Hi, I'd like you to design a small 3D printed walking frog robot for our workshop's holiday courses. Children of about ten build one with a volunteer, then take it home. We need about 50 a year. It only has to walk straight ahead across a table, so no steering, no programming and no app. A metre in ten seconds is quick enough. We have hobby printers, a bench drill and soldering irons; anything fancier has to be bought in. I'd like to stay near 25 euros a robot for parts and material.

Finished robots go into a crate with compartments 110 mm long, 90 mm wide and 110 mm high, standing on their feet. Please keep the whole thing under 130 g, because it will get carried about and dropped. Children will lean on it, so the body should take 100 N from above. They'll also grab it by the feet, so allow 30 N sideways on a foot.

It should run for about 20 minutes on a charge, indoors, and charge from an ordinary USB-C phone charger without anyone opening it. Somebody will hold the feet to see what happens. It then has to cut out by itself before anything gets too hot to touch. When the battery wears out, a parent should be able to change it with a hex key: no soldering, and nothing glued inside the body.

---

**What the walk demands**

The robot walks in one direction only, so one motor and a switch will do. A motor for each side would allow steering, but a small gear motor weighs about 31 g. That would take a robot of about 110 g past the 130 g limit, and the two sides would need a controller to stay in step.

The hardest moment is lifting the body with the cranks level. At the 130 g limit and a 33 mm crank this takes 0.130 × 9.81 × 0.033 = 0.042 N m, before friction. The other cases are 100 N on the body, 30 N sideways on a foot, and a motor held at stall.

**Two feet and a belly**

Feet that alternate would leave the robot standing on one thin foot more than 30 mm to the side of its weight, and it would fall over. So both feet move together. They lift the body and carry it forward, the belly lands, and the feet pass overhead and come down ahead.

Each foot rides on parallel cranks, which keep its sole level. Two cranks are not enough: when they lie in line with their axles, one can turn back against the other. A third axle, 38.5 mm above the line of the other two, carries the foot through that point. This gives the foot its stem.

The cranks are 33 mm long. With the lower foot pins 11 mm above the sole and the axles 14.25 mm above the belly, the belly rises 33 + 11 − 14.25 = 29.75 mm and one turn moves the robot about 66 mm. A 40 mm crank would need 0.051 N m at the mass limit, which leaves almost nothing for friction.

**Motor and gearing**

A TT gear motor is cheap and has a shaft on both sides, so one motor drives both feet directly. It lies lengthwise on the base plate; standing up, its can would sit well above the axles. It reaches 53.7 mm ahead of its shaft, and the tower's front wall ends 9.5 mm behind the front axle, so the axles must be at least 63.2 mm apart. I take 71 mm, which leaves about 8 mm for the leads to turn round the motor's end.

On 6 V the motor stalls at 1 A and 0.078 N m. On 5 V, behind a fuse of about 1 ohm, it draws 5 / 7 = 0.71 A and gives about 0.055 N m, against the 0.042 needed. Straight from a lithium cell at 3.3 V it would give 0.078 × 3.3 / 7 = 0.037 N m and stop, so the supply needs a step-up converter.

The gearing is 1:48. Free speed behind the fuse is 160 rpm, and I expect about 130 rpm walking, or 0.14 m/s. The 1:120 version would run free at about 64 rpm, or 0.07 m/s, which is too slow.

**Idlers under caps**

The front and top axles are each one U-shaped print, a 7 mm journal with a crank at each end, so the left and right cranks cannot get out of step. Such a piece cannot be threaded through a hole. It is laid in a half-round seat and closed in by a cap, with 0.4 mm of play.

Both cap screws sit on the same side of the axle. At the front, the tower wall is in the way on the other side; at the top, the open pocket is. One cap design serves both places, turned round.

**Feet that pass their own axles**

The feet sweep across the axle ends, so nothing there may stand out. The motor arms are therefore held by set screws from the side, in brass inserts, and their outer faces stay plain over the shaft. Collars keep each foot at least 0.6 mm off the crank faces.

Each crank ends in a 5 mm spigot that passes through a 5.3 mm hole in the foot. An M3 screw pulls tight on the spigot's end, so the foot turns on the spigot and does not work the screw loose. A 7 mm washer or wafer head keeps the foot on, with 0.4 mm of float.

**Prints, not tools**

At 50 robots a year a mould would cost more than the robots, so the seven kinds of shaped piece are filament prints in PETG. PETG is tougher than PLA when dropped and softens at a higher temperature, which matters near a motor that may be held.

Print direction follows the load. The idlers lie flat and solid, so their layers run along journal and cranks. The feet lie flat too, and their holes are drilled in one jig, because a triangle that is out of true makes three cranks bind. The body stands on its belly, so both axle seats open upward.

**Supply in a drawer**

Three AAA cells weigh about 35 g and would put the robot over 130 g. A 150 mAh lithium pouch weighs about 4 g. At an estimated 0.43 A walking it lasts 0.15 / 0.43 = 0.35 h.

Cell and board sit in a drawer that slides into the tower from behind, above the motor, held by one M3 screw. The USB-C socket, the switch and the motor's socket face the rear. The board is made and fitted by a board shop. It carries the charger, the converter and a resettable fuse, which holds 0.35 A and trips by 0.7 A.

An electronic cut-out has to be added, and isn't in the model yet. It is to measure the motor's current. Once this has stayed above 0.5 A for 3 seconds without a break, it turns the motor off until the switch is worked again. A held motor draws enough to set it off even with its winding at 100 °C, when the resistance is about 30% higher: 5 / (6 × 1.3 + 1) = 0.57 A. Walking does not set it off, because the current falls each time the feet pass overhead, and a turn takes only 60 / 130 = 0.46 s.

The cell's three leads stay inside the drawer. The motor's two leads run round its end, back through the tunnel and up to a keyed plug. No lead crosses a moving joint.

**Assembly and service**

1. On the bench, slide the support over the gearbox, bolt it through, push on the motor arms, tighten their set screws and solder the leads to the motor.
2. Slide this drive into the body from the rear and screw it down through the belly, with the heads sunk because the robot lands there.
3. Lay in the greased idlers and fit their caps.
4. Point all arms down and screw on the feet.
5. Fit the board and the cell in the drawer, push it in, fasten it and plug in the motor.

To change the cell, unplug the motor, undo one screw and pull the drawer. The cell has a plug and is held by tape that peels off.

**Check against the brief**

- Crate compartment: met with the cranks straight down, when it is 97.5 mm long, 77.4 mm wide over the screw heads and 90.3 mm high. Switched off in mid-step it can be up to 128 mm long, so it has to be stopped with its feet under it. Nothing in the model does that by itself. The gears should let the cranks be turned there by hand with the motor off; whether they stay put is to be tested. If they don't, it needs a parking switch.
- Mass under 130 g: met by estimate at 110 g; to be weighed.
- A metre in ten seconds: expected at 0.14 m/s, to be tested. At that speed I expect it to hop and pitch a little.
- 100 N on the body: to be tested. If the four idler cranks carry it all, each takes 25 N about 14 mm outside its seat, or about 10 MPa in the journal. The axles also push up on their caps, 1.1 mm thick over the journal, which is still to be worked out.
- 30 N sideways on a foot: to be tested, and the weakest point. Shared by three cranks it gives about 15 MPa at an idler crank's root; on one crank alone, about 45 MPa, close to what printed PETG bears. I estimate the limit at 35 N. If one breaks below 30 N, the 3.6 mm cranks must be thicker.
- Drops: to be tested.
- 20 minutes a charge: not assured, to be tested. The calculated 21 minutes rest on an estimated current and a new cell's full 150 mAh. If the test leaves no margin for ageing, it needs a larger cell.
- USB-C charging without opening: the socket is open at the rear, but a USB-C charger gives power only with a 5.1 kΩ resistor from each CC contact to ground. The board's circuit has to show both.
- Cutting out when held: not met as drawn, because the board has only the fuse, which does not assure it. The 0.71 A stall current is barely above the fuse's upper trip limit, and less once the winding warms. A fuse near that limit may not trip, and I estimate the motor's can would then reach 75 to 85 °C. The cut-out, to be added before release, would act after 3 seconds, in which the motor takes at most 5 × 0.71 × 3 = 11 J. If all of that went into the 6.6 g steel can, it would warm by about 4 °C. Each further try with the feet held adds as much again, so the wait before a restart has to be set too. Every robot is tried with its feet held while warm, before it goes home with a child, and the motor must be cut off within 5 seconds.
- Battery change with a hex key: met, if the spare cell comes with its plug crimped on.
- 25 euros: not costed; the parts list has to be priced, fitted board included. One motor, no controller and printed pieces serve it.
- Building by ten-year-olds with a volunteer: to be tried on a first robot.

design.py (build123d, millimetres) builds the pieces and their assembly, and ends with product, the parts list, where each made piece names the folder of its shop programs. Its other words: bodies: what moves as one, the first standing still; joins: how the copies of a body hold; joints: a tree, each at 0 in the pose drawn; holds_by: the pair that keeps a setting, or hand, or load; loops: pins that close a linkage; couples: gears, screws, belts and cables; cables: drawn only; order: each copy with the way it comes from, and how far; show: about six seconds of the product at work; yearly: how many are made in a year; spec: the ratings, loads, sizes and flows of such a product; drives: what moves each axis; balances: it walks, flies, swims or balances. Part 1 of 2:

FILE: design.py
"""A printed walker whose two feet ride on three parallel cranks, driven by one TT gear motor.

x runs across the robot toward its left foot, y from the front axle to the rear, z up.
"""
import math

from build123d import *


# Linkage
SPAN = 71  # front axle to motor shaft; the feet repeat this triangle
RISE = 38.5  # top axle above the other two, midway between them
CRANK = 33  # all six arms, between centres
PIN_H = 11  # lower foot pins above the sole

# M3 fasteners: ISO 4762 heads, ISO 10511 lock nuts, ISO 10642 countersunk heads, ISO 4029 set screws, wafer heads, thick washers
M3, M3_PITCH, M3_PILOT, M3_CLEAR = 3, 0.5, 2.5, 3.4
HEAD_D, HEAD_H, HEAD_KEY, HEAD_RIBS = 5.5, 3, 2.5, 24
KNURL, SOCKET_DEPTH, TIP_CHAMFER = 0.06, 1.65, 0.35
WASHER_D, WASHER_BORE, WASHER_T = 7, 3.2, 1
NUT_FLATS, NUT_HEX_H, NUT_H, NUT_CROWN_D = 5.5, 2.4, 4, 5.2
SUNK_D, SUNK_H = 6.72, 1.86
WAFER_D, WAFER_H, SMALL_KEY = 7, 0.8, 2
HUB_SCREW_L, HUB_SCREW_KEY, CUP_D, DRAWER_SCREW_L = 4, 1.5, 1.4, 8
INSERT_D, INSERT_L = 4, 3  # brass, set in hot
CAP_SCREW_L, PIVOT_SCREW_L, TOP_PIVOT_SCREW_L, SUPPORT_SCREW_L, MOTOR_SCREW_L = 12, 8, 6, 10, 30
LEAD_IN = 0.4
EDGE, SOFT_EDGE = 0.3, 0.5  # the chamfer and the radius that break edges

# TT gear motor, in its own frame: z along the output shaft, the motor toward -x
GEARBOX_W, GEARBOX_T, GEARBOX_L, GEARBOX_END, GEARBOX_R = 22.5, 18.8, 37, 11.2, 5
GEARBOX_FRONT = GEARBOX_END - GEARBOX_L
CASE_WALL = 1.2
CASE_ROOM = GEARBOX_T / 2 - CASE_WALL
MOUNT_X, MOUNT_PITCH, MOUNT_D = -20.5, 17.5, 3
CASE_SCREW_X, CASE_SCREW_PITCH, CASE_SCREW_D, CASE_SCREW_L = -22.6, 11, 2, 14
CASE_BOSS_D, CASE_PEG_D, CASE_PEG_H, CASE_HEAD_SINK = 4.8, 1.5, 1.8, 2
CASE_PEGS = [(x, side * y) for x, y in ((7.9, 7.9), (-7, 9.6)) for side in (1, -1)]
LUG_X, LUG_W, LUG_T = 14, 5, 3
PEG_D, PEG_H = 4, 2  # locating peg on the right side
SHAFT_D, SHAFT_FLATS, SHAFT_L, FLAT_L = 5.4, 3.7, 36.8, 7.9
SHAFT_PLAY, SHAFT_HOLE_D, SHAFT_HOLE_L = 0.1, 1.8, 7
CRADLE_L, CRADLE_T = 10.5, 17.2
HOOK_X, HOOK_L, HOOK_W = -30.5, 3, 4.5
STRAP_W, STRAP_T, STRAP_R = 9, 0.6, 2
CAN_D, CAN_T, CAN_L, CAN_WALL = 20.2, 15.1, 20.2, 0.6  # size 130 motor
END_CAP_L, END_BOSS_D, END_BOSS_L = 5, 7, 2.2
CAN_END = GEARBOX_FRONT - CAN_L
MOTOR_END = CAN_END - END_CAP_L
NOSE_D, NOSE_L = 6, 1.6
TAB_X, TAB_Y, TAB_W, TAB_T = CAN_END - 2.6, 6.3, 2.2, 0.3
SPINDLE_D, CORE_D, CORE_L, COMMUTATOR_D = 2, 12.6, 8, 3.6
POLES, POLE_W, CORE_HUB_D, COIL_T, COIL_H = 3, 1.6, 4, 1.8, 2.4
MAGNET_L, MAGNET_GAP, AIR_GAP, SPINDLE_PLAY, END_CAP_WALL = 12, 7, 0.4, 0.06, 1
CORE_X = GEARBOX_FRONT - CAN_L / 2
# Gear train, 48.75 to 1
GEAR_CENTRES, GEAR_PIN_D, GEAR_PIN_L = 11, 2, 17.8
MODULE, SHIFT, BACKLASH = 0.5, 0.3, 0.08
PINION_TEETH, CROWN_TEETH = 8, 26
FIRST_PAIR, SECOND_PAIR, THIRD_PAIR = (9, 36), (16, 28), (14, 30)
CROWN_Z = (-4.4, -2.8)  # each gear's two faces along the shaft
FIRST_Z, SECOND_Z, THIRD_Z = (-1.2, 0.4), (2.9, 4.5), (5, 7.6)
END_FLOAT, THRUST_D, CROWN_SLEEVE_D = 0.1, 7.2, 3.2
CROWN_R = MODULE * CROWN_TEETH / 2
PINION_X, PINION_L = 1.5 - GEAR_CENTRES - CROWN_R, 4.5

# Body, from the belly under the front axle
BODY_W = 39
BASE_T, BASE_REAR, BASE_CORNER = 3, 79, 5
AXLE_H = BASE_T + GEARBOX_W / 2
TOWER_H = AXLE_H + RISE
CAP_L, CAP_H = 9.6, 4.8
TOWER_FRONT, TOWER_REAR = 6.5, SPAN / 2 + CAP_L / 2
BROW_L, BROW_H = 3.6, 6.5
POCKET_W, POCKET_FRONT, POCKET_REAR = 28.4, 12.3, SPAN / 2 - CAP_L / 2
WINDOW_FRONT, WINDOW_H = 9.5, 23
TUNNEL_W = 22.4
HEX_Y, HEX_Z, HEX_R = 21, 41.4, 6.1
POCKET_FLOOR = HEX_Z - HEX_R
BOSS_PITCH, BOSS_OUT, BOSS_R, BOSS_BLEND, BOSS_H = 20, 6.8, 3.2, 3, 12.5  # BOSS_OUT: screws from the axle
PILOT_DEPTH = 7.75

# Arms
JOURNAL_D, JOURNAL_PLAY, JOURNAL_FILLET, JOURNAL_FLAT = 7, 0.4, 0.6, 0.6
SHOULDER_D, SHOULDER_GAP = 9.6, 0.4
ARM_OUT, ARM_T, TIP_D = 30.5, 3.6, 6  # ARM_OUT: outer faces from the middle
ARM_EDGE, SEAM = 0.7, 0.25  # the idlers' rounded edges, and the step across each shoulder's end
ARM_LEAN = math.degrees(math.asin((SHOULDER_D - TIP_D) / 2 / CRANK))
HUB_W, HUB_H, MOTOR_ARM_T = 11, 8.4, 4
HUB_IN = SHAFT_L / 2 - FLAT_L
SOCKET_PLAY = 0.2  # over the motor's shaft, across its round and its flats: a push fit as printed
HUB_SCREW_X, INSERT_OUT = HUB_IN + FLAT_L / 2, 5  # INSERT_OUT: its outer end from the shaft's axis
SPIGOT_D, COLLAR_D, COLLAR_H = 5, 7.4, 0.6  # the tip goes on through the foot

# Feet
FOOT_T, BAR_H, TOE = 3.6, 16, 7.5
TOE_TOP_R, TOE_SOLE_R = 5, 10
STEM_W, STEM_ROOT = 11, 5
PIVOT_D, PIVOT_FLOAT = 5.3, 0.2  # PIVOT_FLOAT: at each face of the foot
RECESS_D, RECESS_DEPTH = 7.6, 0.4
FOOT_LEAD_IN = 0.6  # round the inner face, which sweeps past hubs and shoulders
FOOT_IN = ARM_OUT + COLLAR_H + PIVOT_FLOAT
FOOT_OUT = FOOT_IN + FOOT_T
SPIGOT_END = FOOT_OUT - RECESS_DEPTH + PIVOT_FLOAT
SPIGOT_L = SPIGOT_END - ARM_OUT

# Motor support, from the base plate under the motor shaft
SUPPORT_L, SUPPORT_REAR = 21, -3
SUPPORT_WALL, SUPPORT_ROOF, FLANGE_T = 2.5, 2.1, 2.2
SUPPORT_PLAY = 0.2
SUPPORT_HALF = GEARBOX_T / 2 + SUPPORT_PLAY + SUPPORT_WALL
NOTCH_H = 13.4
NOTCH_END = -(GEAR_CENTRES + PEG_D / 2 + SUPPORT_PLAY)  # the gearbox's peg stops here
FLANGE_SCREW_X, FLANGE_SCREW_Y = 15.1, -18
TRAP_L, TRAP_FLATS = 9.4, NUT_FLATS + 0.1  # a hexagonal pocket keeps each nut from turning

# Power board, from the middle of its rear edge; its sockets and switch stand on their KiCad footprints
BOARD_W, BOARD_L, BOARD_T, BOARD_R = 33, 20, 1.6, 0.8
LEAD_NOTCH_X, LEAD_NOTCH_W, LEAD_NOTCH_L = -10.75, 5.5, 4
CHARGE_SOCKET_XY, MOTOR_SOCKET_XY, LEAD_SOCKET_XY = (-2, -2.2), (-11.5, -5.05), (0.25, -15.6)
SWITCH_XY, LAMP_XY, LAMP_HOLE_D = (9.9, -2.25), (5.85, -8.4), 2
# JST PH side-entry sockets and their plugs, from the row of pins
PH_PITCH, PH_END, PH_H, PH_MOUTH, PH_BACK, PH_WALL = 2, 1.95, 4.8, 6.25, 1.35, 0.6
PH_PIN, PH_PIN_L, PH_HOLE_D, PH_DEPTH, PH_PROUD, PH_KEY_W = 0.5, 3.4, 0.75, 4.85, 2, 1
CELL_WAYS, MOTOR_WAYS = 3, 2
# USB Type-C receptacle, power only, from its middle
USB_W, USB_H, USB_L, USB_SHELL, USB_DEPTH = 8.94, 3.16, 6.8, 0.3, 6.2
USB_TONGUE_W, USB_TONGUE_T, USB_TONGUE_L = 6.7, 0.7, 4.5
USB_LEGS = [(side * 4.32, y) for side in (1, -1) for y in (0.8, -3)]
USB_SLOT_L, USB_SLOT_W = 1.2, 0.6
# Right-angle slide switch
SWITCH_L, SWITCH_H, SWITCH_DEPTH, SWITCH_TRAVEL = 8.6, 4.4, 4.5, 2
KNOB_L, KNOB_H, KNOB_OUT, KNOB_SUNK = 2, 1.5, 4, 0.95
SWITCH_PIN_PITCH, SWITCH_LEG_PITCH, SWITCH_PIN_L, SWITCH_PIN_HOLE_D, SWITCH_LEG_HOLE_D = 2, 8.2, 3.2, 0.9, 1.5

# Cell and its drawer, from the tower's rear face at the floor of their bay
CELL_T, CELL_W, CELL_L, CELL_BOARD, CELL_BOARD_W, CELL_BOARD_T = 4, 20, 23.5, 3, 18, 2.4
TAPE_T, TAPE_W, TAPE_L = 0.3, 10, 18
WALL, TRAY_T, DRAWER_PLAY, BOARD_PLAY = 1.2, 1, 0.3, 0.2
BAY_FLOOR, BAY_FRONT = BASE_T + WINDOW_H + 2.2, 2 + TOWER_FRONT - TOWER_REAR
BAY_H = POCKET_FLOOR - WALL - BAY_FLOOR  # leaves the cell 0.6 to swell
TRAY_W, RIM_H, CELL_GAP = 30, 2.4, 0.4
CELL_Y = BAY_FRONT + DRAWER_PLAY + WALL + CELL_GAP + CELL_W / 2
BOARD_STOP = POCKET_REAR + WALL - TOWER_REAR  # the bay's step, which takes the push of a plug
BOARD_Y, BOARD_Z, BOARD_LEDGE = BOARD_STOP + BOARD_PLAY + BOARD_L, 3, 1
HOOD_W, HOOD_L = BOARD_W + 2 * (BOARD_PLAY + WALL), BOARD_Y + WALL
HOOD_ROOM = BOARD_Z + BOARD_T + PH_H + 0.4
EAR_W, EAR_T, EAR_Z = 7, 2, 14.4
WIRE_D = 1  # 26 AWG

# Heights above the floor, arms down
AXLE_Z = PIN_H + CRANK
BELLY_Z = AXLE_Z - AXLE_H

ON_FLOOR = (Align.CENTER, Align.CENTER, Align.MIN)
HANGING = (Align.CENTER, Align.CENTER, Align.MAX)
FORWARD, REARWARD = (Align.CENTER, Align.MAX, Align.MIN), (Align.CENTER, Align.MIN, Align.MIN)
CAP_SCREWS = [(side * BOSS_PITCH / 2, -BOSS_OUT) for side in (1, -1)]
SEATS = [Location((0, 0, AXLE_H)), Location((0, SPAN / 2, TOWER_H), (0, 0, 180))]
FOOT_PINS = [(-SPAN / 2, PIN_H), (SPAN / 2, PIN_H), (0, PIN_H + RISE)]
CHARGE_SOCKET_ON, MOTOR_SOCKET_ON, LEAD_SOCKET_ON, SWITCH_ON = [
    Location((*place, BOARD_T), (0, 0, turn)) for place, turn in ((CHARGE_SOCKET_XY, 0), (MOTOR_SOCKET_XY, 0), (LEAD_SOCKET_XY, 90), (SWITCH_XY, 180))]


# ---------------------------------------------------------------- printed pieces

def cap_outline():
    """A bar along the axle with two blended screw bosses on one side."""
    with BuildSketch() as outline:
        Rectangle(BODY_W, CAP_L)
        with Locations(*CAP_SCREWS):
            Circle(BOSS_R)
        fillet([v for v in outline.vertices() if abs(v.Y + CAP_L / 2) < 1e-6 and abs(v.X) < BODY_W / 2 - 1], BOSS_BLEND)
    return outline.sketch


def seat_block():
    """What lies under a cap: its outline, with the bosses cut back to the wall at 45 degrees."""
    reach = BOSS_OUT + BOSS_R - CAP_L / 2
    with BuildPart() as block:
        extrude(cap_outline(), amount=-BOSS_H)
        with BuildSketch(Plane.YZ):
            Polygon((-CAP_L / 2, -BOSS_H), (-CAP_L / 2 - reach, reach - BOSS_H), (-CAP_L / 2 - reach, -BOSS_H), align=None)
        extrude(amount=BODY_W / 2, both=True, mode=Mode.SUBTRACT)
    return block.part


def axle_groove(way):
    """Half of a journal's bore with lead-ins at its lips and ends; way 1 opens upward, -1 downward."""
    r = (JOURNAL_D + JOURNAL_PLAY) / 2
    with BuildPart() as groove:
        with BuildSketch(Plane.YZ):
            Circle(r)
            Polygon(*[(-r - EDGE, 0), (-r + EDGE, -2 * way * EDGE), (r - EDGE, -2 * way * EDGE), (r + EDGE, 0)][::way], align=None)
        extrude(amount=BODY_W, both=True)
        with Locations(*[Location((side * BODY_W / 2, 0, 0), (0, side * 90, 0)) for side in (1, -1)]):
            Cone(r - EDGE, r + LEAD_IN, LEAD_IN + EDGE, align=HANGING)
    return groove.part


def make_body():
    block, groove = seat_block(), axle_groove(1)
    with BuildPart() as body:
        # ledge and tower
        with BuildSketch(Plane.YZ):
            Polygon((-CAP_L / 2, 0), (TOWER_REAR, 0), (TOWER_REAR, TOWER_H), (TOWER_FRONT + BROW_L, TOWER_H),
                    (TOWER_FRONT, TOWER_H - BROW_H), (TOWER_FRONT, AXLE_H), (-CAP_L / 2, AXLE_H), align=None)
        extrude(amount=BODY_W / 2, both=True)
        # base plate under the gearbox
        with BuildSketch() as plate:
            with Locations((0, BASE_REAR / 2)):
                Rectangle(BODY_W, BASE_REAR)
            chamfer(plate.vertices().group_by(Axis.Y)[-1], BASE_CORNER)
        extrude(amount=BASE_T)
        chamfer(body.faces().sort_by(Axis.Z)[0].edges(), EDGE)
        # seats of the two idlers
        with Locations(*SEATS):
            add(block)
            add(groove, mode=Mode.SUBTRACT)
            with Locations(*CAP_SCREWS):
                CounterSinkHole(M3_PILOT / 2, M3_PILOT / 2 + LEAD_IN, PILOT_DEPTH, 90)
        # open pocket
        with BuildSketch(Plane.XY.offset(POCKET_FLOOR)):
            with Locations((0, (POCKET_FRONT + POCKET_REAR) / 2)):
                RectangleRounded(POCKET_W, POCKET_REAR - POCKET_FRONT, SOFT_EDGE)
        extrude(amount=TOWER_H, mode=Mode.SUBTRACT)
        # side windows; the right side repeats the left
        with BuildSketch(Plane.YZ):
            with Locations((WINDOW_FRONT, BASE_T)):
                Rectangle(POCKET_REAR - WINDOW_FRONT, WINDOW_H, align=Align.MIN)
            with Locations((HEX_Y, HEX_Z)):
                RegularPolygon(HEX_R, 6, rotation=30)
        extrude(amount=BODY_W / 2, both=True, mode=Mode.SUBTRACT)
        # tunnel for the motor's can
        with Locations((0, SPAN / 2, BASE_T)):
            Box(TUNNEL_W, CAP_L, WINDOW_H, align=ON_FLOOR, mode=Mode.SUBTRACT)
        # bay for the drawer: low for the cell, wider and higher for the board, with the pilot of its screw above
        with Locations((0, TOWER_REAR, BAY_FLOOR)):
            Box(TRAY_W + 2 * DRAWER_PLAY, -BAY_FRONT, BAY_H, align=FORWARD, mode=Mode.SUBTRACT)
            Box(BOARD_W + 2 * DRAWER_PLAY, -BOARD_STOP, HOOD_ROOM, align=FORWARD, mode=Mode.SUBTRACT)
        mouth = body.faces().filter_by(Plane.XZ).filter_by_position(Axis.Y, TOWER_REAR - 0.01, TOWER_REAR + 0.01).sort_by(SortBy.AREA)[-1]
        chamfer(mouth.inner_wires().sort_by(SortBy.LENGTH)[-1].edges(), EDGE)
        with Locations(Location((0, TOWER_REAR, BAY_FLOOR + EAR_Z), (-90, 0, 0))):
            CounterSinkHole(M3_PILOT / 2, M3_PILOT / 2 + LEAD_IN, PILOT_DEPTH, 90)
        # ISO 10642 M3 screws of the motor support, sunk in the belly
        with Locations(Location((0, SPAN + FLANGE_SCREW_Y, 0), (180, 0, 0))):
            with GridLocations(2 * FLANGE_SCREW_X, 0, 2, 1):
                CounterSinkHole(M3_CLEAR / 2, SUNK_D / 2, BASE_T, 90)
    return body.part


def make_arm_cap():
    groove = axle_groove(-1)
    with BuildPart() as cap:
        extrude(cap_outline(), amount=CAP_H)
        chamfer(cap.faces().sort_by(Axis.Z)[-1].edges(), EDGE)
        add(groove, mode=Mode.SUBTRACT)
        with Locations(*[(x, y, CAP_H) for x, y in CAP_SCREWS]):
            Hole(M3_CLEAR / 2)
    return cap.part


def crank_outline(root_d, root_y):
    """From a circle at root_y to the tip's eye, with straight flanks tangent to both."""
    lean = math.asin((root_d - TIP_D) / 2 / (root_y + CRANK))
    flank = [(d / 2 * math.cos(lean), y - d / 2 * math.sin(lean)) for d, y in ((TIP_D, -CRANK), (root_d, root_y))]
    (tip_x, tip_y), (top_x, top_y) = flank
    with BuildSketch() as outline:
        with BuildLine():
            Line(*flank)
            ThreePointArc((top_x, top_y), (0, root_y + root_d / 2), (-top_x, top_y))
            Line((-top_x, top_y), (-tip_x, tip_y))
            ThreePointArc((-tip_x, tip_y), (0, -CRANK - TIP_D / 2), (tip_x, tip_y))
        make_face()
    return outline.sketch


def spigot():
    """The pin that a foot turns on, standing on the crank's outer face; a collar at its root keeps the foot off the crank."""
    r, bead = SPIGOT_D / 2, (COLLAR_D - TIP_D) / 2
    with BuildPart() as pin:
        with BuildSketch(Plane.XZ):
            Polygon((0, -bead - EDGE), (TIP_D / 2 - EDGE, -bead - EDGE), (COLLAR_D / 2, 0), (COLLAR_D / 2, COLLAR_H), (r + EDGE, COLLAR_H),
                    (r, COLLAR_H + EDGE), (r, SPIGOT_L - EDGE), (r - EDGE, SPIGOT_L), (0, SPIGOT_L), align=None)
        revolve(axis=Axis.Z)
    return pin.part


def make_arm():
    """The U-shaped idler: an axle along x with a crank toward -y at each end. The cranks' rear flanks lie level, underneath."""
    outline, pin = crank_outline(SHOULDER_D, 0), spigot()
    shoulder_x = BODY_W / 2 + SHOULDER_GAP
    outer = Plane((ARM_OUT, 0, 0), x_dir=Vector(0, 0, -1).rotate(Axis.X, ARM_LEAN), z_dir=(1, 0, 0))
    with BuildPart() as arm:
        with BuildSketch(outer):
            add(outline)
        extrude(amount=-ARM_T)
        fillet(arm.edges().group_by(Axis.X)[0] + arm.edges().group_by(Axis.X)[-1], ARM_EDGE)
        with Locations(outer):
            Box(2 * SHOULDER_D, SHOULDER_D, 2 * SEAM, align=(Align.CENTER, Align.MIN, Align.CENTER), mode=Mode.SUBTRACT)
        with BuildSketch(Plane.YZ.offset(shoulder_x)):
            Circle(SHOULDER_D / 2)
        extrude(amount=ARM_OUT - ARM_T / 2 - shoulder_x)
        # half of the journal, filleted into the shoulder
        with BuildSketch(Plane.YZ):
            Circle(JOURNAL_D / 2)
        extrude(amount=shoulder_x)
        fillet(arm.edges().filter_by_position(Axis.X, shoulder_x - 0.01, shoulder_x + 0.01).sort_by(SortBy.LENGTH)[0], JOURNAL_FILLET)
        with Locations(outer.location * Location((0, -CRANK))):
            add(pin)
            with Locations((0, 0, SPIGOT_L)):
                Hole(M3_PILOT / 2, SPIGOT_L + ARM_T)  # printed at the core size, then tapped M3
        # the collar ends at the flank, and a flat under the journal keeps the print's supports off its running face
        with Locations((ARM_OUT, -CRANK, -SHOULDER_D / 2)):
            Box(ARM_T, 2 * COLLAR_D, 1, align=HANGING, mode=Mode.SUBTRACT)
        with Locations((0, 0, JOURNAL_FLAT - JOURNAL_D / 2)):
            Box(2 * (shoulder_x - JOURNAL_FILLET), JOURNAL_D, 1, align=HANGING, mode=Mode.SUBTRACT)
        mirror(about=Plane.YZ)
    return arm.part


def shaft_socket():
    """Takes the TT gear motor's shaft: 5.4 round, 3.7 across two flats."""
    with BuildSketch() as section:
        Circle((SHAFT_D + SOCKET_PLAY) / 2)
        Rectangle(SHAFT_FLATS + SOCKET_PLAY, 2 * SHAFT_D, mode=Mode.INTERSECT)
    return section.sketch


def make_motor_arm():
    """Outer face on z = 0, hub upward, crank toward -y."""
    hub_l = ARM_OUT - HUB_IN
    outline, socket, pin = crank_outline(HUB_W, HUB_H / 2 + 1), shaft_socket(), spigot()
    with BuildPart() as arm:
        with BuildSketch():
            add(outline)
            with Locations((0, HUB_H / 2)):
                Rectangle(2 * HUB_W, HUB_W, align=(Align.CENTER, Align.MIN), mode=Mode.SUBTRACT)
        extrude(amount=MOTOR_ARM_T)
        with BuildSketch():
            add(outline)
            Rectangle(2 * HUB_W, HUB_H, mode=Mode.INTERSECT)
        extrude(amount=hub_l)
        fillet(arm.edges().filter_by(Axis.Z).group_by(Axis.Y)[-1], SOFT_EDGE)
        chamfer(arm.faces().sort_by(Axis.Z)[0].edges(), EDGE)
        # the socket is pushed on up to the ends of the shaft's flats
        with BuildSketch(Plane.XY.offset(hub_l)):
            add(socket)
        extrude(amount=-FLAT_L - 0.5, mode=Mode.SUBTRACT)
        chamfer(arm.faces().sort_by(Axis.Z)[-1].inner_wires()[0].edges(), LEAD_IN)
        # seat of the insert whose set screw bears on one of the flats
        with Locations(Location((-HUB_W / 2, 0, ARM_OUT - HUB_SCREW_X), (0, -90, 0))):
            Hole(INSERT_D / 2, HUB_W / 2)
        with Locations(Location((0, -CRANK, 0), (180, 0, 0))):
            add(pin)
            with Locations((0, 0, SPIGOT_L)):
                Hole(M3_PILOT / 2, SPIGOT_L + MOTOR_ARM_T)  # printed at the core size, then tapped M3
    return arm.part


def make_foot():
    """Inner face on z = 0, sole on y = 0."""
    with BuildPart() as foot:
        with BuildSketch() as outline:
            Rectangle(SPAN + 2 * TOE, BAR_H, align=(Align.CENTER, Align.MIN))
            fillet(outline.vertices().group_by(Axis.Y)[-1], TOE_TOP_R)
            fillet(outline.vertices().group_by(Axis.Y)[0], TOE_SOLE_R)
            Rectangle(STEM_W, PIN_H + RISE, align=(Align.CENTER, Align.MIN))
            with Locations(FOOT_PINS[-1]):
                Circle(STEM_W / 2)
            chamfer([v for v in outline.vertices() if abs(v.Y - BAR_H) < 1e-6 and abs(v.X) < STEM_W], STEM_ROOT)
        extrude(amount=FOOT_T)
        fillet(foot.edges().group_by(Axis.Z)[-1], SOFT_EDGE)
        chamfer(foot.edges().group_by(Axis.Z)[0], FOOT_LEAD_IN)
        with Locations(*[(x, y, FOOT_T) for x, y in FOOT_PINS]):
            CounterBoreHole(PIVOT_D / 2, RECESS_D / 2, RECESS_DEPTH)
        chamfer([edge for hole in foot.faces().sort_by(Axis.Z)[0].inner_wires() for edge in hole.edges()], EDGE)
    return foot.part


def make_motor_support():
    """A hat over the gearbox, notched round the motor arms' hubs."""
    inner_w, inner_h = GEARBOX_T + 2 * SUPPORT_PLAY, GEARBOX_W + SUPPORT_PLAY
    flange_screws = [(side * FLANGE_SCREW_X, FLANGE_SCREW_Y) for side in (1, -1)]
    with BuildPart() as support:
        with BuildSketch(Plane.XZ.offset(-SUPPORT_REAR)):
            Rectangle(2 * SUPPORT_HALF, inner_h + SUPPORT_ROOF, align=(Align.CENTER, Align.MIN))
            Rectangle(BODY_W, FLANGE_T, align=(Align.CENTER, Align.MIN))
            Rectangle(inner_w, inner_h, align=(Align.CENTER, Align.MIN), mode=Mode.SUBTRACT)
        extrude(amount=SUPPORT_L)
        mouth = support.faces().sort_by(Axis.Y)[-1].edges()
        chamfer([e for e in mouth if abs(e.center().X) <= inner_w / 2 + 1e-6 and e.center().Z <= inner_h + 1e-6], LEAD_IN)
        with BuildSketch(Plane.YZ):
            with Locations((NOTCH_END, GEARBOX_W / 2)):
                Rectangle(-NOTCH_END, NOTCH_H, align=(Align.MIN, Align.CENTER))
            # screw through the gearbox's upper mounting hole
            with Locations((MOUNT_X, (GEARBOX_W + MOUNT_PITCH) / 2)):
                Circle(M3_CLEAR / 2)
        extrude(amount=BODY_W / 2, both=True, mode=Mode.SUBTRACT)
        # traps for the nuts of the screws through the base plate, ramped at the front
        with BuildSketch(Plane.YZ.offset(SUPPORT_HALF)):
            with Locations((FLANGE_SCREW_Y, FLANGE_T)):
                Polygon((-TRAP_L / 2 - 1, 0), (TRAP_L / 2, 0), (TRAP_L / 2, NUT_HEX_H), (1 - TRAP_L / 2, NUT_HEX_H), align=None)
        mirror(extrude(amount=BODY_W / 2 - SUPPORT_HALF), about=Plane.YZ)
        with BuildSketch(Plane.XY.offset(FLANGE_T)):
            with Locations(*flange_screws):
                RegularPolygon(TRAP_FLATS / 2, 6, major_radius=False, rotation=30)
        extrude(amount=NUT_HEX_H, mode=Mode.SUBTRACT)
        with Locations(*[(x, y, FLANGE_T) for x, y in flange_screws]):
            Hole(M3_CLEAR / 2, FLANGE_T)
    return support.part


def make_drawer():
    """Carries the cell and the board into the tower from behind; its hood shuts the bay."""
    front, room_w, slot_w = BAY_FRONT + DRAWER_PLAY, BOARD_W - 2 * BOARD_LEDGE, BOARD_W + 2 * BOARD_PLAY
    board_top, cradle_l = BOARD_Z + BOARD_T, CELL_W + 2 * CELL_GAP
    with BuildPart() as drawer:
        # tray, with a low rim round the cell that is open behind for its leads and the board's pins
        with BuildSketch() as tray:
            Rectangle(TRAY_W, -front, align=(Align.CENTER, Align.MAX))
            chamfer(tray.vertices().group_by(Axis.Y)[0], LEAD_IN)
        extrude(amount=RIM_H)
        with Locations((0, front, 0)):
            Box(TRAY_W - 2 * LEAD_IN, WALL, BAY_H - DRAWER_PLAY, align=REARWARD)
        chamfer(drawer.edges().filter_by(Axis.X).group_by(Axis.Y)[0], EDGE)
        with BuildSketch(Plane.XY.offset(TRAY_T)):
            with Locations((0, CELL_Y)):
                Rectangle(TRAY_W - 2 * WALL, cradle_l)
            with Locations((WALL - TRAY_W / 2, CELL_Y)):
                Rectangle(TRAY_W / 2 + WALL, -CELL_Y, align=Align.MIN)
            Rectangle(TRAY_W, -CELL_Y - cradle_l / 2 - WALL, align=(Align.CENTER, Align.MAX))
        extrude(amount=RIM_H, mode=Mode.SUBTRACT)
        # hood, and the ledges that run on from it under the board's edges
        Box(HOOD_W, HOOD_L, HOOD_ROOM + WALL, align=REARWARD)
        chamfer(drawer.faces().sort_by(Axis.Y)[-1].edges(), LEAD_IN)
        Box(BOARD_W, BOARD_L - BOARD_Y, TRAY_T, align=FORWARD)
        with GridLocations(BOARD_W - BOARD_LEDGE, 0, 2, 1):
            Box(BOARD_LEDGE, BOARD_L - BOARD_Y, BOARD_Z, align=FORWARD)
        with BuildSketch(Plane.XZ):
            side = [(room_w / 2, TRAY_T), (room_w / 2, BOARD_Z), (slot_w / 2, BOARD_Z), (slot_w / 2, board_top + 0.1),
                    (room_w / 2, board_top + 0.1 + (slot_w - room_w) / 2), (room_w / 2, HOOD_ROOM)]
            Polygon(*side, *[(-x, z) for x, z in side[::-1]], align=None)
        extrude(amount=-BOARD_Y, mode=Mode.SUBTRACT)
        # openings for the motor's socket, the USB socket, the switch's knob and the charge lamp
        with BuildSketch(Plane.XZ.offset(-BOARD_Y)):
            with Locations((MOTOR_SOCKET_XY[0], board_top + PH_H / 2)):
                Rectangle(ph_width(MOTOR_WAYS) + 2 * DRAWER_PLAY, PH_H + 2 * DRAWER_PLAY)
            with Locations((CHARGE_SOCKET_XY[0], board_top + USB_H / 2)):
                SlotOverall(USB_W + 2 * DRAWER_PLAY, USB_H + 2 * DRAWER_PLAY)
            with Locations((SWITCH_XY[0], board_top + SWITCH_H / 2)):
                Rectangle(KNOB_L + SWITCH_TRAVEL + 1, KNOB_H + 1)
        extrude(amount=-WALL, mode=Mode.SUBTRACT)
        with Locations((LAMP_XY[0], BOARD_Y + LAMP_XY[1], HOOD_ROOM + WALL)):
            Hole(LAMP_HOLE_D / 2, WALL)
        # ear for its screw
        with BuildSketch(Plane.XZ):
            with Locations((0, EAR_Z)):
                Rectangle(EAR_W, EAR_Z - HOOD_ROOM, align=(Align.CENTER, Align.MAX))
                Circle(EAR_W / 2)
                Circle(M3_CLEAR / 2, mode=Mode.SUBTRACT)
        extrude(amount=-EAR_T)
    return drawer.part


# ---------------------------------------------------------------- fasteners

def socket_screw(length):
    """ISO 4762 M3 with a knurled head."""
    with BuildPart() as screw:
        Cylinder(HEAD_D / 2, HEAD_H, align=ON_FLOOR)
        fillet(screw.edges().sort_by(Axis.Z)[-1], TIP_CHAMFER)
        with BuildSketch(Plane.XY.offset(0.3)):
            Circle(HEAD_D)
            Polygon(*[Vector(HEAD_D / 2 - 0.01 - KNURL * (k % 2), 0).rotate(Axis.Z, 180 * k / HEAD_RIBS) for k in range(2 * HEAD_RIBS)], align=None, mode=Mode.SUBTRACT)
        extrude(amount=HEAD_H - 0.9, mode=Mode.SUBTRACT)
        with BuildSketch(Plane.XY.offset(HEAD_H)):
            RegularPolygon(HEAD_KEY / 2, 6, major_radius=False)
        extrude(amount=-SOCKET_DEPTH, mode=Mode.SUBTRACT)
        Cylinder(M3 / 2, length, align=HANGING)
        chamfer(screw.faces().sort_by(Axis.Z)[0].edges(), TIP_CHAMFER)
    return screw.part


def make_cap_screw():
    return socket_screw(CAP_SCREW_L)


def make_pivot_screw():
    return socket_screw(PIVOT_SCREW_L)


def make_top_pivot_screw():
    """M3 with a wafer head."""
    with BuildPart() as screw:
        Cylinder(WAFER_D / 2, WAFER_H, align=ON_FLOOR)
        fillet(screw.edges().sort_by(Axis.Z)[-1], SOFT_EDGE)
        Cylinder(M3 / 2, TOP_PIVOT_SCREW_L, align=HANGING)
        chamfer(screw.faces().sort_by(Axis.Z)[0].edges(), TIP_CHAMFER)
        with BuildSketch(Plane.XY.offset(WAFER_H)):
            RegularPolygon(SMALL_KEY / 2, 6, major_radius=False)
        extrude(amount=-SOCKET_DEPTH, mode=Mode.SUBTRACT)
    return screw.part


def make_hub_screw():
    """ISO 4029 M3; its cup bites into the shaft's flat."""
    with BuildPart() as screw:
        Cylinder(M3 / 2, HUB_SCREW_L, align=HANGING)
        chamfer(screw.faces().sort_by(Axis.Z)[0].edges(), (M3 - CUP_D) / 2)
        with BuildSketch():
            RegularPolygon(HUB_SCREW_KEY / 2, 6, major_radius=False)
        extrude(amount=-1.2, mode=Mode.SUBTRACT)
    return screw.part


def make_hub_insert():
    with BuildPart() as insert:
        Cylinder(INSERT_D / 2, INSERT_L, align=HANGING)
        Hole(M3 / 2)
    return insert.part


def make_drawer_screw():
    return socket_screw(DRAWER_SCREW_L)


def make_motor_screw():
    return socket_screw(MOTOR_SCREW_L)


def make_support_screw():
    with BuildPart() as screw:
        Cone(M3 / 2, SUNK_D / 2, SUNK_H, align=HANGING)
        Cylinder(M3 / 2, SUPPORT_SCREW_L, align=HANGING)
        with BuildSketch():
            RegularPolygon(SMALL_KEY / 2, 6, major_radius=False)
        extrude(amount=-1.2, mode=Mode.SUBTRACT)
    return screw.part


def make_nut():
    with BuildPart() as nut:
        Cylinder(NUT_CROWN_D / 2, NUT_H, align=ON_FLOOR)
        fillet(nut.edges().sort_by(Axis.Z)[-1], SOFT_EDGE)
        with BuildSketch():
            RegularPolygon(NUT_FLATS / 2, 6, major_radius=False)
        extrude(amount=NUT_HEX_H)
        Hole(M3 / 2)
    return nut.part


def make_washer():
    with BuildPart() as washer:
        Cylinder(WASHER_D / 2, WASHER_T, align=ON_FLOOR)
        Hole(WASHER_BORE / 2)
    return washer.part


def pan_screw(d, length, head_d, head_h):
    with BuildPart() as screw:
        Cylinder(head_d / 2, head_h, align=ON_FLOOR)
        fillet(screw.edges().sort_by(Axis.Z)[-1], head_h * 0.4)
        with BuildSketch(Plane.XY.offset(head_h)):
            Rectangle(d, d / 4)
            Rectangle(d / 4, d)
        extrude(amount=-head_h / 2, mode=Mode.SUBTRACT)
        Cylinder(d / 2, length, align=HANGING)
    return screw.part


# ---------------------------------------------------------------- the TT gear motor, bought whole

def gear_outline(teeth, module, shift, phase=0):
    """Involute teeth of 20 degrees; the first tooth points along phase."""
    pressure = math.radians(20)
    pitch_r = module * teeth / 2
    base_r = pitch_r * math.cos(pressure)
    tip_r, root_r = pitch_r + module * (0.9 + shift), pitch_r - module * (1.25 - shift)
    thickness = module * (math.pi / 2 + 2 * shift * math.tan(pressure)) - BACKLASH / 2

    def flank(r, tooth, side):
        roll = math.acos(min(base_r / r, 1))
        half = thickness / (2 * pitch_r) + math.tan(pressure) - pressure - math.tan(roll) + roll
        angle = math.radians(phase) + 2 * math.pi * tooth / teeth + side * half
        return r * math.cos(angle), r * math.sin(angle)

    start_r = max(base_r, root_r)
    with BuildSketch() as outline:
        with BuildLine():
            for k in range(teeth):
                for side in (-1, 1):
                    ThreePointArc(*[flank(r, k, side) for r in (start_r, (start_r + tip_r) / 2, tip_r)])
                    if root_r < base_r:
                        Line(flank(root_r, k, side), flank(base_r, k, side))
                Line(flank(tip_r, k, -1), flank(tip_r, k, 1))
                Line(flank(root_r, k, 1), flank(root_r, k + 1, -1))
        make_face()
    return outline.sketch


def spur_pair(pair, pinion_on_pin):
    """Pinion and wheel of one stage, in mesh on the line from the gear pin to the output shaft."""
    module = 2 * GEAR_CENTRES / sum(pair)
    toward = 0 if pinion_on_pin else 180
    return gear_outline(pair[0], module, SHIFT, toward), gear_outline(pair[1], module, -SHIFT, toward + 180 + 180 / pair[1])


def can_section(d, t):
    """A round section with two flats, across the motor's axis."""
    with BuildSketch() as section:
        Circle(d / 2)
        Rectangle(d + 1, t, mode=Mode.INTERSECT)
    return section.sketch


def case_half(side):
    """One half of the gearbox with its share of the motor's cradle; side 1 is the lid."""
    mounts = [(MOUNT_X, y * MOUNT_PITCH / 2) for y in (1, -1)]
    screws = [(CASE_SCREW_X, y * CASE_SCREW_PITCH / 2) for y in (1, -1)]
    with BuildPart() as case:
        with BuildSketch() as outline:
            with Locations((GEARBOX_END, 0)):
                Rectangle(GEARBOX_L, GEARBOX_W, align=(Align.MAX, Align.CENTER))
            fillet(outline.vertices().group_by(Axis.X)[-1], GEARBOX_R)
        extrude(amount=GEARBOX_T / 2, both=True)
        fillet(case.edges().group_by(Axis.Z)[0] + case.edges().group_by(Axis.Z)[-1], 0.5)
        with BuildSketch():
            offset(outline.sketch, -CASE_WALL)
            with Locations(*mounts, *screws):
                Circle(CASE_BOSS_D / 2, mode=Mode.SUBTRACT)
            with Locations(*CASE_PEGS):
                Circle(CASE_PEG_D - 0.1, mode=Mode.SUBTRACT)
            with Locations(*[(GEARBOX_FRONT, y * MOUNT_PITCH / 2) for y in (1, -1)]):
                Rectangle(2 * (MOUNT_X - GEARBOX_FRONT), GEARBOX_W - MOUNT_PITCH + 1, mode=Mode.SUBTRACT)
        extrude(amount=CASE_ROOM, both=True, mode=Mode.SUBTRACT)
        # cradle, and the strap's hooks
        with BuildSketch(Plane.YZ.offset(GEARBOX_FRONT)):
            add(can_section(GEARBOX_W - 0.2, CRADLE_T))
            add(can_section(CAN_D, CAN_T), mode=Mode.SUBTRACT)
        extrude(amount=-CRADLE_L)
        with Locations((HOOK_X, 0, side * (GEARBOX_T + CRADLE_T) / 4)):
            Box(HOOK_L, HOOK_W, (GEARBOX_T - CRADLE_T) / 2)
        with BuildSketch(Plane.YZ.offset(GEARBOX_FRONT)):
            Circle(NOSE_D / 2)
        extrude(amount=CASE_WALL, mode=Mode.SUBTRACT)
        # end lug
        with Locations((GEARBOX_END, 0)):
            Box(LUG_X + LUG_W / 2 - GEARBOX_END, LUG_W, LUG_T, align=(Align.MIN, Align.CENTER, Align.CENTER))
        split(bisect_by=Plane.XY, keep=Keep.TOP if side > 0 else Keep.BOTTOM)
        if side > 0:
            with Locations(*CASE_PEGS):
                Cylinder(CASE_PEG_D / 2, CASE_PEG_H + 0.2, align=ON_FLOOR, mode=Mode.SUBTRACT)
            with Locations(*[(x, y, GEARBOX_T / 2) for x, y in screws]):
                CounterBoreHole(CASE_SCREW_D / 2 + 0.1, CASE_BOSS_D / 2 - 0.5, CASE_HEAD_SINK)
        else:
            with Locations(*CASE_PEGS):
                Cylinder(CASE_PEG_D / 2, CASE_PEG_H, align=ON_FLOOR)
            with Locations(*screws):
                Hole(CASE_SCREW_D / 2, CASE_ROOM)
            with Locations((0, 0, -CASE_ROOM)):
                Cylinder(THRUST_D / 2, CASE_ROOM + FIRST_Z[0] - END_FLOAT, align=ON_FLOOR)
            with Locations((-GEAR_CENTRES, 0, -CASE_ROOM)):
                Cylinder(PEG_D / 2, CASE_ROOM + CROWN_Z[0] - END_FLOAT, align=ON_FLOOR)
            with Locations((-GEAR_CENTRES, 0, -GEARBOX_T / 2)):
                Cylinder(PEG_D / 2, PEG_H, align=HANGING)
        with Locations((-GEAR_CENTRES, 0)):
            Cylinder(GEAR_PIN_D / 2, GEAR_PIN_L, mode=Mode.SUBTRACT)
        with Locations(*mounts, (LUG_X, 0)):
            Cylinder(MOUNT_D / 2, GEARBOX_T, mode=Mode.SUBTRACT)
        Cylinder((SHAFT_D + SHAFT_PLAY) / 2, GEARBOX_T, mode=Mode.SUBTRACT)
    return case.part


def make_gearbox_case():
    return case_half(-1)


def make_gearbox_lid():
    return case_half(1)


def make_case_screw():
    return pan_screw(CASE_SCREW_D, CASE_SCREW_L, 3.5, 1.5)


def make_gear_pin():
    with BuildPart() as pin:
        Cylinder(GEAR_PIN_D / 2, GEAR_PIN_L)
    return pin.part


def make_crown_gear():
    """Crown wheel and the first stage's pinion, loose on the gear pin."""
    tooth_h, tip, root = 2.1 * MODULE, 0.5 * MODULE, 2.2 * MODULE
    pinion = spur_pair(FIRST_PAIR, True)[0]
    with BuildPart() as tooth:
        with BuildSketch(Plane.YZ.offset(CROWN_R)):
            Polygon((-root / 2, 0), (root / 2, 0), (tip / 2, tooth_h), (-tip / 2, tooth_h), align=None)
        extrude(amount=MODULE, both=True)
    with BuildPart() as gear:
        with Locations((0, 0, CROWN_Z[0])):
            Cylinder(CROWN_R + 1.2 * MODULE, CROWN_Z[1] - CROWN_Z[0], align=ON_FLOOR)
        with Locations((0, 0, CROWN_Z[1])):
            with PolarLocations(0, CROWN_TEETH, start_angle=180 / CROWN_TEETH):
                add(tooth.part)
            Cylinder(CROWN_SLEEVE_D / 2, SECOND_Z[0] - END_FLOAT - CROWN_Z[1], align=ON_FLOOR)
        with BuildSketch(Plane.XY.offset(CROWN_Z[1])):
            add(pinion)
        extrude(amount=FIRST_Z[1] + 0.4 - CROWN_Z[1])
        Hole((GEAR_PIN_D + SHAFT_PLAY) / 2)
    return gear.part


def compound_gear(wheel, wheel_z, pinion, top, bore):
    with BuildPart() as gear:
        with BuildSketch(Plane.XY.offset(wheel_z[0])):
            add(wheel)
        extrude(amount=wheel_z[1] - wheel_z[0])
        with BuildSketch(Plane.XY.offset(wheel_z[1])):
            add(pinion)
        extrude(amount=top - wheel_z[1])
        Hole((bore + SHAFT_PLAY) / 2)
    return gear.part


def make_shaft_gear():
    """First wheel and second pinion, loose on the output shaft."""
    return compound_gear(spur_pair(FIRST_PAIR, True)[1], FIRST_Z, spur_pair(SECOND_PAIR, False)[0], THIRD_Z[0] - END_FLOAT, SHAFT_D)


def make_pin_gear():
    """Second wheel and third pinion, loose on the gear pin."""
    return compound_gear(spur_pair(SECOND_PAIR, False)[1], SECOND_Z, spur_pair(THIRD_PAIR, True)[0], CASE_ROOM - END_FLOAT, GEAR_PIN_D)


def make_output_shaft():
    wheel = spur_pair(THIRD_PAIR, True)[1]
    with BuildPart() as shaft:
        Cylinder(SHAFT_D / 2, SHAFT_L)
        with Locations(*[(x * (SHAFT_FLATS + SHAFT_D) / 2, 0, z * (SHAFT_L - FLAT_L) / 2) for x in (1, -1) for z in (1, -1)]):
            Box(SHAFT_D, SHAFT_D, FLAT_L, mode=Mode.SUBTRACT)
        with BuildSketch(Plane.XY.offset(THIRD_Z[0])):
            add(wheel)
        extrude(amount=THIRD_Z[1] - THIRD_Z[0])
        with Locations((0, 0, THIRD_Z[1])):
            Cylinder(THRUST_D / 2, CASE_ROOM - END_FLOAT - THIRD_Z[1], align=ON_FLOOR)
        with Locations((0, 0, SHAFT_L / 2), (0, 0, -SHAFT_L / 2)):
            Cylinder(SHAFT_HOLE_D / 2, 2 * SHAFT_HOLE_L, mode=Mode.SUBTRACT)
    return shaft.part


def make_motor_can():
    with BuildPart() as can:
        with BuildSketch(Plane.YZ.offset(GEARBOX_FRONT)):
            add(can_section(CAN_D, CAN_T))
        extrude(amount=-CAN_L)
        with BuildSketch(Plane.YZ.offset(CAN_END)):
            add(can_section(CAN_D - 2 * CAN_WALL, CAN_T - 2 * CAN_WALL))
        extrude(amount=CAN_L - CAN_WALL, mode=Mode.SUBTRACT)
        with BuildSketch(Plane.YZ.offset(GEARBOX_FRONT)):
            Circle(NOSE_D / 2)
        extrude(amount=NOSE_L)
        with Locations(Plane.YZ.offset(GEARBOX_FRONT)):
            Hole((SPINDLE_D + SPINDLE_PLAY) / 2)
    return can.part


def make_motor_magnet():
    with BuildPart() as magnet:
        with BuildSketch(Plane.YZ.offset(CORE_X)):
            add(can_section(CAN_D - 2 * CAN_WALL, CAN_T - 4 * CAN_WALL))
            Circle(CORE_D / 2 + AIR_GAP, mode=Mode.SUBTRACT)
            with Locations((MAGNET_GAP / 2, 0)):
                Rectangle(CAN_D, CAN_D, align=(Align.MIN, Align.CENTER), mode=Mode.INTERSECT)
        extrude(amount=MAGNET_L / 2, both=True)
    return magnet.part


def make_motor_end_cap():
    with BuildPart() as cap:
        with BuildSketch(Plane.YZ.offset(CAN_END)):
            add(can_section(CAN_D, CAN_T))
        extrude(amount=-END_CAP_L)
        fillet(cap.faces().sort_by(Axis.X)[0].edges(), 1)
        with BuildSketch(Plane.YZ.offset(MOTOR_END)):
            Circle(END_BOSS_D / 2)
        extrude(amount=-END_BOSS_L)
        with BuildSketch(Plane.YZ.offset(CAN_END)):
            add(can_section(CAN_D - 3, CAN_T - 3))
        extrude(amount=END_CAP_WALL - END_CAP_L, mode=Mode.SUBTRACT)
        with Locations(*[(TAB_X, side * (COMMUTATOR_D + TAB_T) / 2, 0) for side in (1, -1)]):
            Box(TAB_W, TAB_T, CAN_T, align=ON_FLOOR, mode=Mode.SUBTRACT)
        with Locations(Plane.YZ.offset(MOTOR_END)):
            Hole((SPINDLE_D + SPINDLE_PLAY) / 2)
    return cap.part


def make_motor_brush():
    """A brush leaf that lies on the commutator, bent over outside as the solder tab."""
    with BuildPart() as brush:
        with Locations((0, (COMMUTATOR_D + TAB_T) / 2, -2)):
            Box(TAB_W, TAB_T, CAN_T / 2 + 2, align=ON_FLOOR)
        with BuildSketch(Plane.XY.offset(CAN_T / 2)):
            with Locations((0, COMMUTATOR_D / 2)):
                Rectangle(TAB_W, TAB_Y + 0.5 - COMMUTATOR_D / 2, align=(Align.CENTER, Align.MIN))
            with Locations((0, TAB_Y + 0.5)):
                Circle(TAB_W / 2)
            with Locations((0, TAB_Y)):
                SlotOverall(2, 1.1, rotation=90, mode=Mode.SUBTRACT)
        extrude(amount=TAB_T)
    return brush.part


def make_motor_rotor():
    """Spindle, three-pole core and commutator."""
    tail, nose = MOTOR_END - END_BOSS_L - 0.5, PINION_X - 0.5
    with BuildPart() as rotor:
        with BuildSketch(Plane.YZ.offset(CORE_X)):
            Circle(CORE_D / 2)
            Circle(CORE_D / 2 - 1, mode=Mode.SUBTRACT)
            with PolarLocations(CORE_D / 2, POLES, start_angle=180 / POLES):
                Rectangle(3, 2, mode=Mode.SUBTRACT)
            with PolarLocations(0, POLES):
                Rectangle(CORE_D / 2 - 0.5, POLE_W, align=(Align.MIN, Align.CENTER))
            Circle(CORE_HUB_D / 2)
        extrude(amount=CORE_L / 2, both=True)
        with BuildSketch(Plane.YZ.offset(tail)):
            Circle(SPINDLE_D / 2)
        extrude(amount=nose - tail)
        with BuildSketch(Plane.YZ.offset(MOTOR_END + END_CAP_WALL + END_FLOAT)):
            Circle(COMMUTATOR_D / 2)
        extrude(amount=END_CAP_L)
        with BuildSketch(Plane.YZ.offset(GEARBOX_FRONT - CAN_WALL - END_FLOAT)):
            Circle(COMMUTATOR_D / 2)
        extrude(amount=-2)
    return rotor.part


def make_motor_coil():
    """The winding round one pole."""
    with BuildPart() as coil:
        with BuildSketch(Plane.XZ.offset(-CORE_HUB_D / 2 - 0.1)):
            RectangleRounded(CORE_L + 2 * COIL_T, POLE_W + 2 * COIL_T, COIL_T)
            Rectangle(CORE_L, POLE_W, mode=Mode.SUBTRACT)
        extrude(amount=-COIL_H)
    return coil.part


def make_motor_pinion():
    outline = gear_outline(PINION_TEETH, MODULE, SHIFT, -90)
    with BuildPart() as pinion:
        with BuildSketch(Plane.YZ.offset(PINION_X)):
            add(outline)
            Circle(SPINDLE_D / 2, mode=Mode.SUBTRACT)
        extrude(amount=-PINION_L)
    return pinion.part


def make_motor_strap():
    front = HOOK_X + HOOK_L / 2 + 1.5
    with BuildPart() as strap:
        with BuildSketch(Plane.XZ) as profile:
            with Locations((front, 0)):
                Rectangle(front - MOTOR_END + STRAP_T, CRADLE_T + 2 * STRAP_T, align=(Align.MAX, Align.CENTER))
                Rectangle(front - MOTOR_END, CRADLE_T, align=(Align.MAX, Align.CENTER), mode=Mode.SUBTRACT)
            fillet(profile.vertices().group_by(Axis.X)[0], STRAP_R + STRAP_T)
            fillet([v for v in profile.vertices() if abs(v.X - MOTOR_END) < 1e-6], STRAP_R)
        extrude(amount=STRAP_W / 2, both=True)
        with Locations((HOOK_X, 0)):
            Box(HOOK_L, HOOK_W + 0.2, GEARBOX_T + 1, mode=Mode.SUBTRACT)
        with Locations(Plane.YZ.offset(MOTOR_END)):
            Cylinder(END_BOSS_D / 2 + 0.1, 4, mode=Mode.SUBTRACT)
    return strap.part

# ---------------------------------------------------------------- supply

def make_cell():
    """Broad face on z = 0; the protection board lies under tape at -x."""
    with BuildPart() as cell:
        with Locations((CELL_BOARD / 2, 0)):
            Box(CELL_L, CELL_W, CELL_T, align=ON_FLOOR)
        fillet(cell.edges().filter_by(Axis.X), 1.2)
        with Locations((-CELL_L / 2, 0, CELL_T / 2)):
            Box(CELL_BOARD, CELL_BOARD_W, CELL_BOARD_T)
        fillet(cell.faces().sort_by(Axis.X)[0].edges(), SOFT_EDGE)
    return cell.part


def make_cell_tape():
    with BuildPart() as tape:
        Box(TAPE_L, TAPE_W, TAPE_T, align=ON_FLOOR)
    return tape.part


def make_board():
    """Charger, switch, 5 V converter and fuse; the rear edge lies on y = 0."""
    with BuildPart() as board:
        with BuildSketch() as outline:
            Rectangle(BOARD_W, BOARD_L, align=(Align.CENTER, Align.MAX))
            with Locations((LEAD_NOTCH_X, -BOARD_L)):
                Rectangle(LEAD_NOTCH_W, 2 * LEAD_NOTCH_L, mode=Mode.SUBTRACT)
            fillet(outline.vertices().group_by(Axis.Y)[1], BOARD_R)
            with Locations(*[(CHARGE_SOCKET_XY[0] + x, CHARGE_SOCKET_XY[1] + y) for x, y in USB_LEGS]):
                SlotOverall(USB_SLOT_L, USB_SLOT_W, rotation=90, mode=Mode.SUBTRACT)
        extrude(amount=BOARD_T)
        for place, pitch, count, d in ((MOTOR_SOCKET_ON, PH_PITCH, MOTOR_WAYS, PH_HOLE_D), (LEAD_SOCKET_ON, PH_PITCH, CELL_WAYS, PH_HOLE_D),
                                       (SWITCH_ON, SWITCH_PIN_PITCH, 3, SWITCH_PIN_HOLE_D), (SWITCH_ON, SWITCH_LEG_PITCH, 2, SWITCH_LEG_HOLE_D)):
            with Locations(place):
                with GridLocations(pitch, 0, count, 1):
                    Hole(d / 2)
    return board.part


def ph_width(ways):
    return (ways - 1) * PH_PITCH + 2 * PH_END


def ph_plug(ways):
    """A JST PH plug as it sits in its socket; a rib on top keys it, and the leads enter at +y."""
    with BuildPart() as plug:
        with Locations((0, PH_MOUTH, PH_WALL)):
            Box(ph_width(ways) - 2 * PH_WALL, PH_DEPTH, PH_H - 2 * PH_WALL, align=FORWARD)
            Box(PH_KEY_W, PH_DEPTH, PH_H - PH_WALL, align=FORWARD)
        with Locations((0, PH_MOUTH, PH_WALL / 2)):
            Box(ph_width(ways) - 0.1, PH_PROUD, PH_H - PH_WALL / 2, align=REARWARD)
    return plug.part


def ph_socket(ways):
    """A JST PH side-entry socket on z = 0, its mouth toward +y."""
    plug = ph_plug(ways)
    with BuildPart() as socket:
        with Locations((0, PH_MOUTH, 0)):
            Box(ph_width(ways), PH_MOUTH + PH_BACK, PH_H, align=FORWARD)
        add(plug, mode=Mode.SUBTRACT)
        with GridLocations(PH_PITCH, 0, ways, 1):
            Box(PH_PIN, PH_PIN, PH_PIN_L, align=HANGING)
    return socket.part


def make_cell_plug():
    return ph_plug(CELL_WAYS)


def make_lead_socket():
    return ph_socket(CELL_WAYS)


def make_motor_plug():
    return ph_plug(MOTOR_WAYS)


def make_motor_socket():
    return ph_socket(MOTOR_WAYS)


def make_charge_socket():
    """A USB Type-C receptacle on z = 0, its mouth toward +y."""
    with BuildPart() as socket:
        mouth = Plane.XZ.offset(-USB_L / 2).shift_origin((0, USB_L / 2, USB_H / 2))
        with BuildSketch(mouth):
            SlotOverall(USB_W, USB_H)
        extrude(amount=USB_L)
        with BuildSketch(mouth):
            SlotOverall(USB_W - 2 * USB_SHELL, USB_H - 2 * USB_SHELL)
        extrude(amount=USB_DEPTH, mode=Mode.SUBTRACT)
        with BuildSketch(mouth.offset(USB_DEPTH)):
            Rectangle(USB_TONGUE_W, USB_TONGUE_T)
        extrude(amount=-USB_TONGUE_L)
        with Locations(*[(x, y, USB_H / 2) for x, y in USB_LEGS]):
            Box(USB_SHELL - 0.05, USB_SLOT_L - USB_SLOT_W, USB_H / 2 + BOARD_T, align=HANGING)
    return socket.part


def make_switch():
    """On z = 0, its knob toward -y."""
    with BuildPart() as switch:
        Box(SWITCH_L, SWITCH_DEPTH, SWITCH_H, align=ON_FLOOR)
        with Locations((0, -SWITCH_DEPTH / 2, SWITCH_H / 2)):
            Box(KNOB_L + SWITCH_TRAVEL + 0.2, 2, KNOB_H + 0.2, mode=Mode.SUBTRACT)
        with GridLocations(SWITCH_PIN_PITCH, 0, 3, 1):
            Box(0.6, 0.4, SWITCH_PIN_L, align=HANGING)
        with GridLocations(SWITCH_LEG_PITCH, 0, 2, 1):
            Box(0.3, 1.1, SWITCH_PIN_L, align=HANGING)
    return switch.part


def make_switch_knob():
    """In the switch's frame, at off."""
    with BuildPart() as knob:
        with Locations((-SWITCH_TRAVEL / 2, KNOB_SUNK - SWITCH_DEPTH / 2, (SWITCH_H - KNOB_H) / 2)):
            Box(KNOB_L, KNOB_SUNK + KNOB_OUT, KNOB_H, align=FORWARD)
        chamfer(knob.faces().sort_by(Axis.Y)[0].edges(), EDGE)
    return knob.part


# ---------------------------------------------------------------- assembly

def facing(side, x, y, z):
    """A place x out from the middle on the left (1) or right (-1) side, its z pointing outward and its y up."""
    return Location(Plane((side * x, y, z), x_dir=(0, side, 0), z_dir=(side, 0, 0)))


SIDES = (1, -1)
FRONT, TOP, REAR = (0, AXLE_Z), (SPAN / 2, AXLE_Z + RISE), (SPAN, AXLE_Z)
PINS = [(y, z - CRANK) for y, z in (FRONT, REAR, TOP)]
BODY_AT = Location((0, 0, BELLY_Z))
MOTOR_AT = facing(1, 0, *REAR)
PIN_AT = MOTOR_AT * Location((-GEAR_CENTRES, 0, 0))
SUPPORT_AT = BODY_AT * Location((0, SPAN, BASE_T))
MOTOR_SCREW = (SPAN + MOUNT_X, AXLE_Z + MOUNT_PITCH / 2)
DRAWER_AT = BODY_AT * Location((0, TOWER_REAR, BAY_FLOOR))
TAPE_AT = DRAWER_AT * Location((0, CELL_Y, TRAY_T))
BOARD_AT = DRAWER_AT * Location((0, BOARD_Y, BOARD_Z))

if __name__ == "__main__":
    arm, arm_cap, motor_arm, foot = make_arm(), make_arm_cap(), make_motor_arm(), make_foot()
    cap_screw, pivot_screw, top_pivot_screw = make_cap_screw(), make_pivot_screw(), make_top_pivot_screw()
    support_screw, hub_insert, hub_screw, washer, nut = make_support_screw(), make_hub_insert(), make_hub_screw(), make_washer(), make_nut()
    case_screw, magnet, brush, coil = make_case_screw(), make_motor_magnet(), make_motor_brush(), make_motor_coil()
    assembly = Compound(children=[
        BODY_AT * make_body(),  # Body-1
        *[BODY_AT * seat * arm_cap for seat in SEATS],  # Arm cap
        *[Location((0, *axle), (90 - ARM_LEAN, 0, 0)) * arm for axle in (FRONT, TOP)],  # Arm
        *[facing(-side, -ARM_OUT, *REAR) * motor_arm for side in SIDES],  # Motor arm
        *[facing(side, FOOT_IN, SPAN / 2, 0) * foot for side in SIDES],  # Foot
        SUPPORT_AT * make_motor_support(),  # Motor support-1
        *[BODY_AT * seat * Location((x, y, CAP_H)) * cap_screw for seat in SEATS for x, y in CAP_SCREWS],  # Cap screw
        *[facing(side, SPIGOT_END + WASHER_T, *pin) * pivot_screw for pin in PINS[:2] for side in SIDES],  # Pivot screw
        *[facing(side, SPIGOT_END, *PINS[2]) * top_pivot_screw for side in SIDES],  # Top pivot screw
        *[facing(side, SPIGOT_END, *pin) * washer for pin in PINS[:2] for side in SIDES],  # Head washer
        *[Location((side * HUB_SCREW_X, SPAN + side * INSERT_OUT, AXLE_Z), (-side * 90, 0, 0)) * hub_insert for side in SIDES],  # Hub insert
        *[Location((side * HUB_SCREW_X, SPAN + side * (SHAFT_FLATS / 2 + HUB_SCREW_L), AXLE_Z), (-side * 90, 0, 0)) * hub_screw for side in SIDES],  # Hub screw
        *[SUPPORT_AT * Location((side * FLANGE_SCREW_X, FLANGE_SCREW_Y, -BASE_T), (180, 0, 0)) * support_screw for side in SIDES],  # Support screw
        *[SUPPORT_AT * Location((side * FLANGE_SCREW_X, FLANGE_SCREW_Y, FLANGE_T), (0, 0, 30)) * nut for side in SIDES],  # Nut
        facing(1, SUPPORT_HALF, *MOTOR_SCREW) * make_motor_screw(),  # Motor screw-1
        facing(-1, SUPPORT_HALF, *MOTOR_SCREW) * nut,  # Nut-3
        MOTOR_AT * make_gearbox_case(),  # Gearbox case-1
        MOTOR_AT * make_gearbox_lid(),  # Gearbox lid-1
        *[MOTOR_AT * Location((CASE_SCREW_X, side * CASE_SCREW_PITCH / 2, GEARBOX_T / 2 - CASE_HEAD_SINK)) * case_screw for side in SIDES],  # Case screw
        PIN_AT * make_gear_pin(),  # Gear pin-1
        PIN_AT * make_crown_gear(),  # Crown gear-1
        MOTOR_AT * make_shaft_gear(),  # Shaft gear-1
        PIN_AT * make_pin_gear(),  # Pin gear-1
        MOTOR_AT * make_output_shaft(),  # Output shaft-1
        MOTOR_AT * make_motor_can(),  # Motor can-1
        *[MOTOR_AT * Rotation(turn, 0, 0) * magnet for turn in (0, 180)],  # Motor magnet
        MOTOR_AT * make_motor_end_cap(),  # Motor end cap-1
        *[MOTOR_AT * Location((TAB_X, 0, 0), (0, 0, turn)) * brush for turn in (0, 180)],  # Motor brush
        MOTOR_AT * make_motor_rotor(),  # Motor rotor-1
        *[MOTOR_AT * Location((CORE_X, 0, 0), (turn, 0, 0)) * coil for turn in range(0, 360, 360 // POLES)],  # Motor coil
        MOTOR_AT * make_motor_pinion(),  # Motor pinion-1
        MOTOR_AT * make_motor_strap(),  # Motor strap-1
        DRAWER_AT * make_drawer(),  # Drawer-1
        DRAWER_AT * Location((0, EAR_T, EAR_Z), (-90, 0, 0)) * make_drawer_screw(),  # Drawer screw-1
        TAPE_AT * make_cell_tape(),  # Cell tape-1
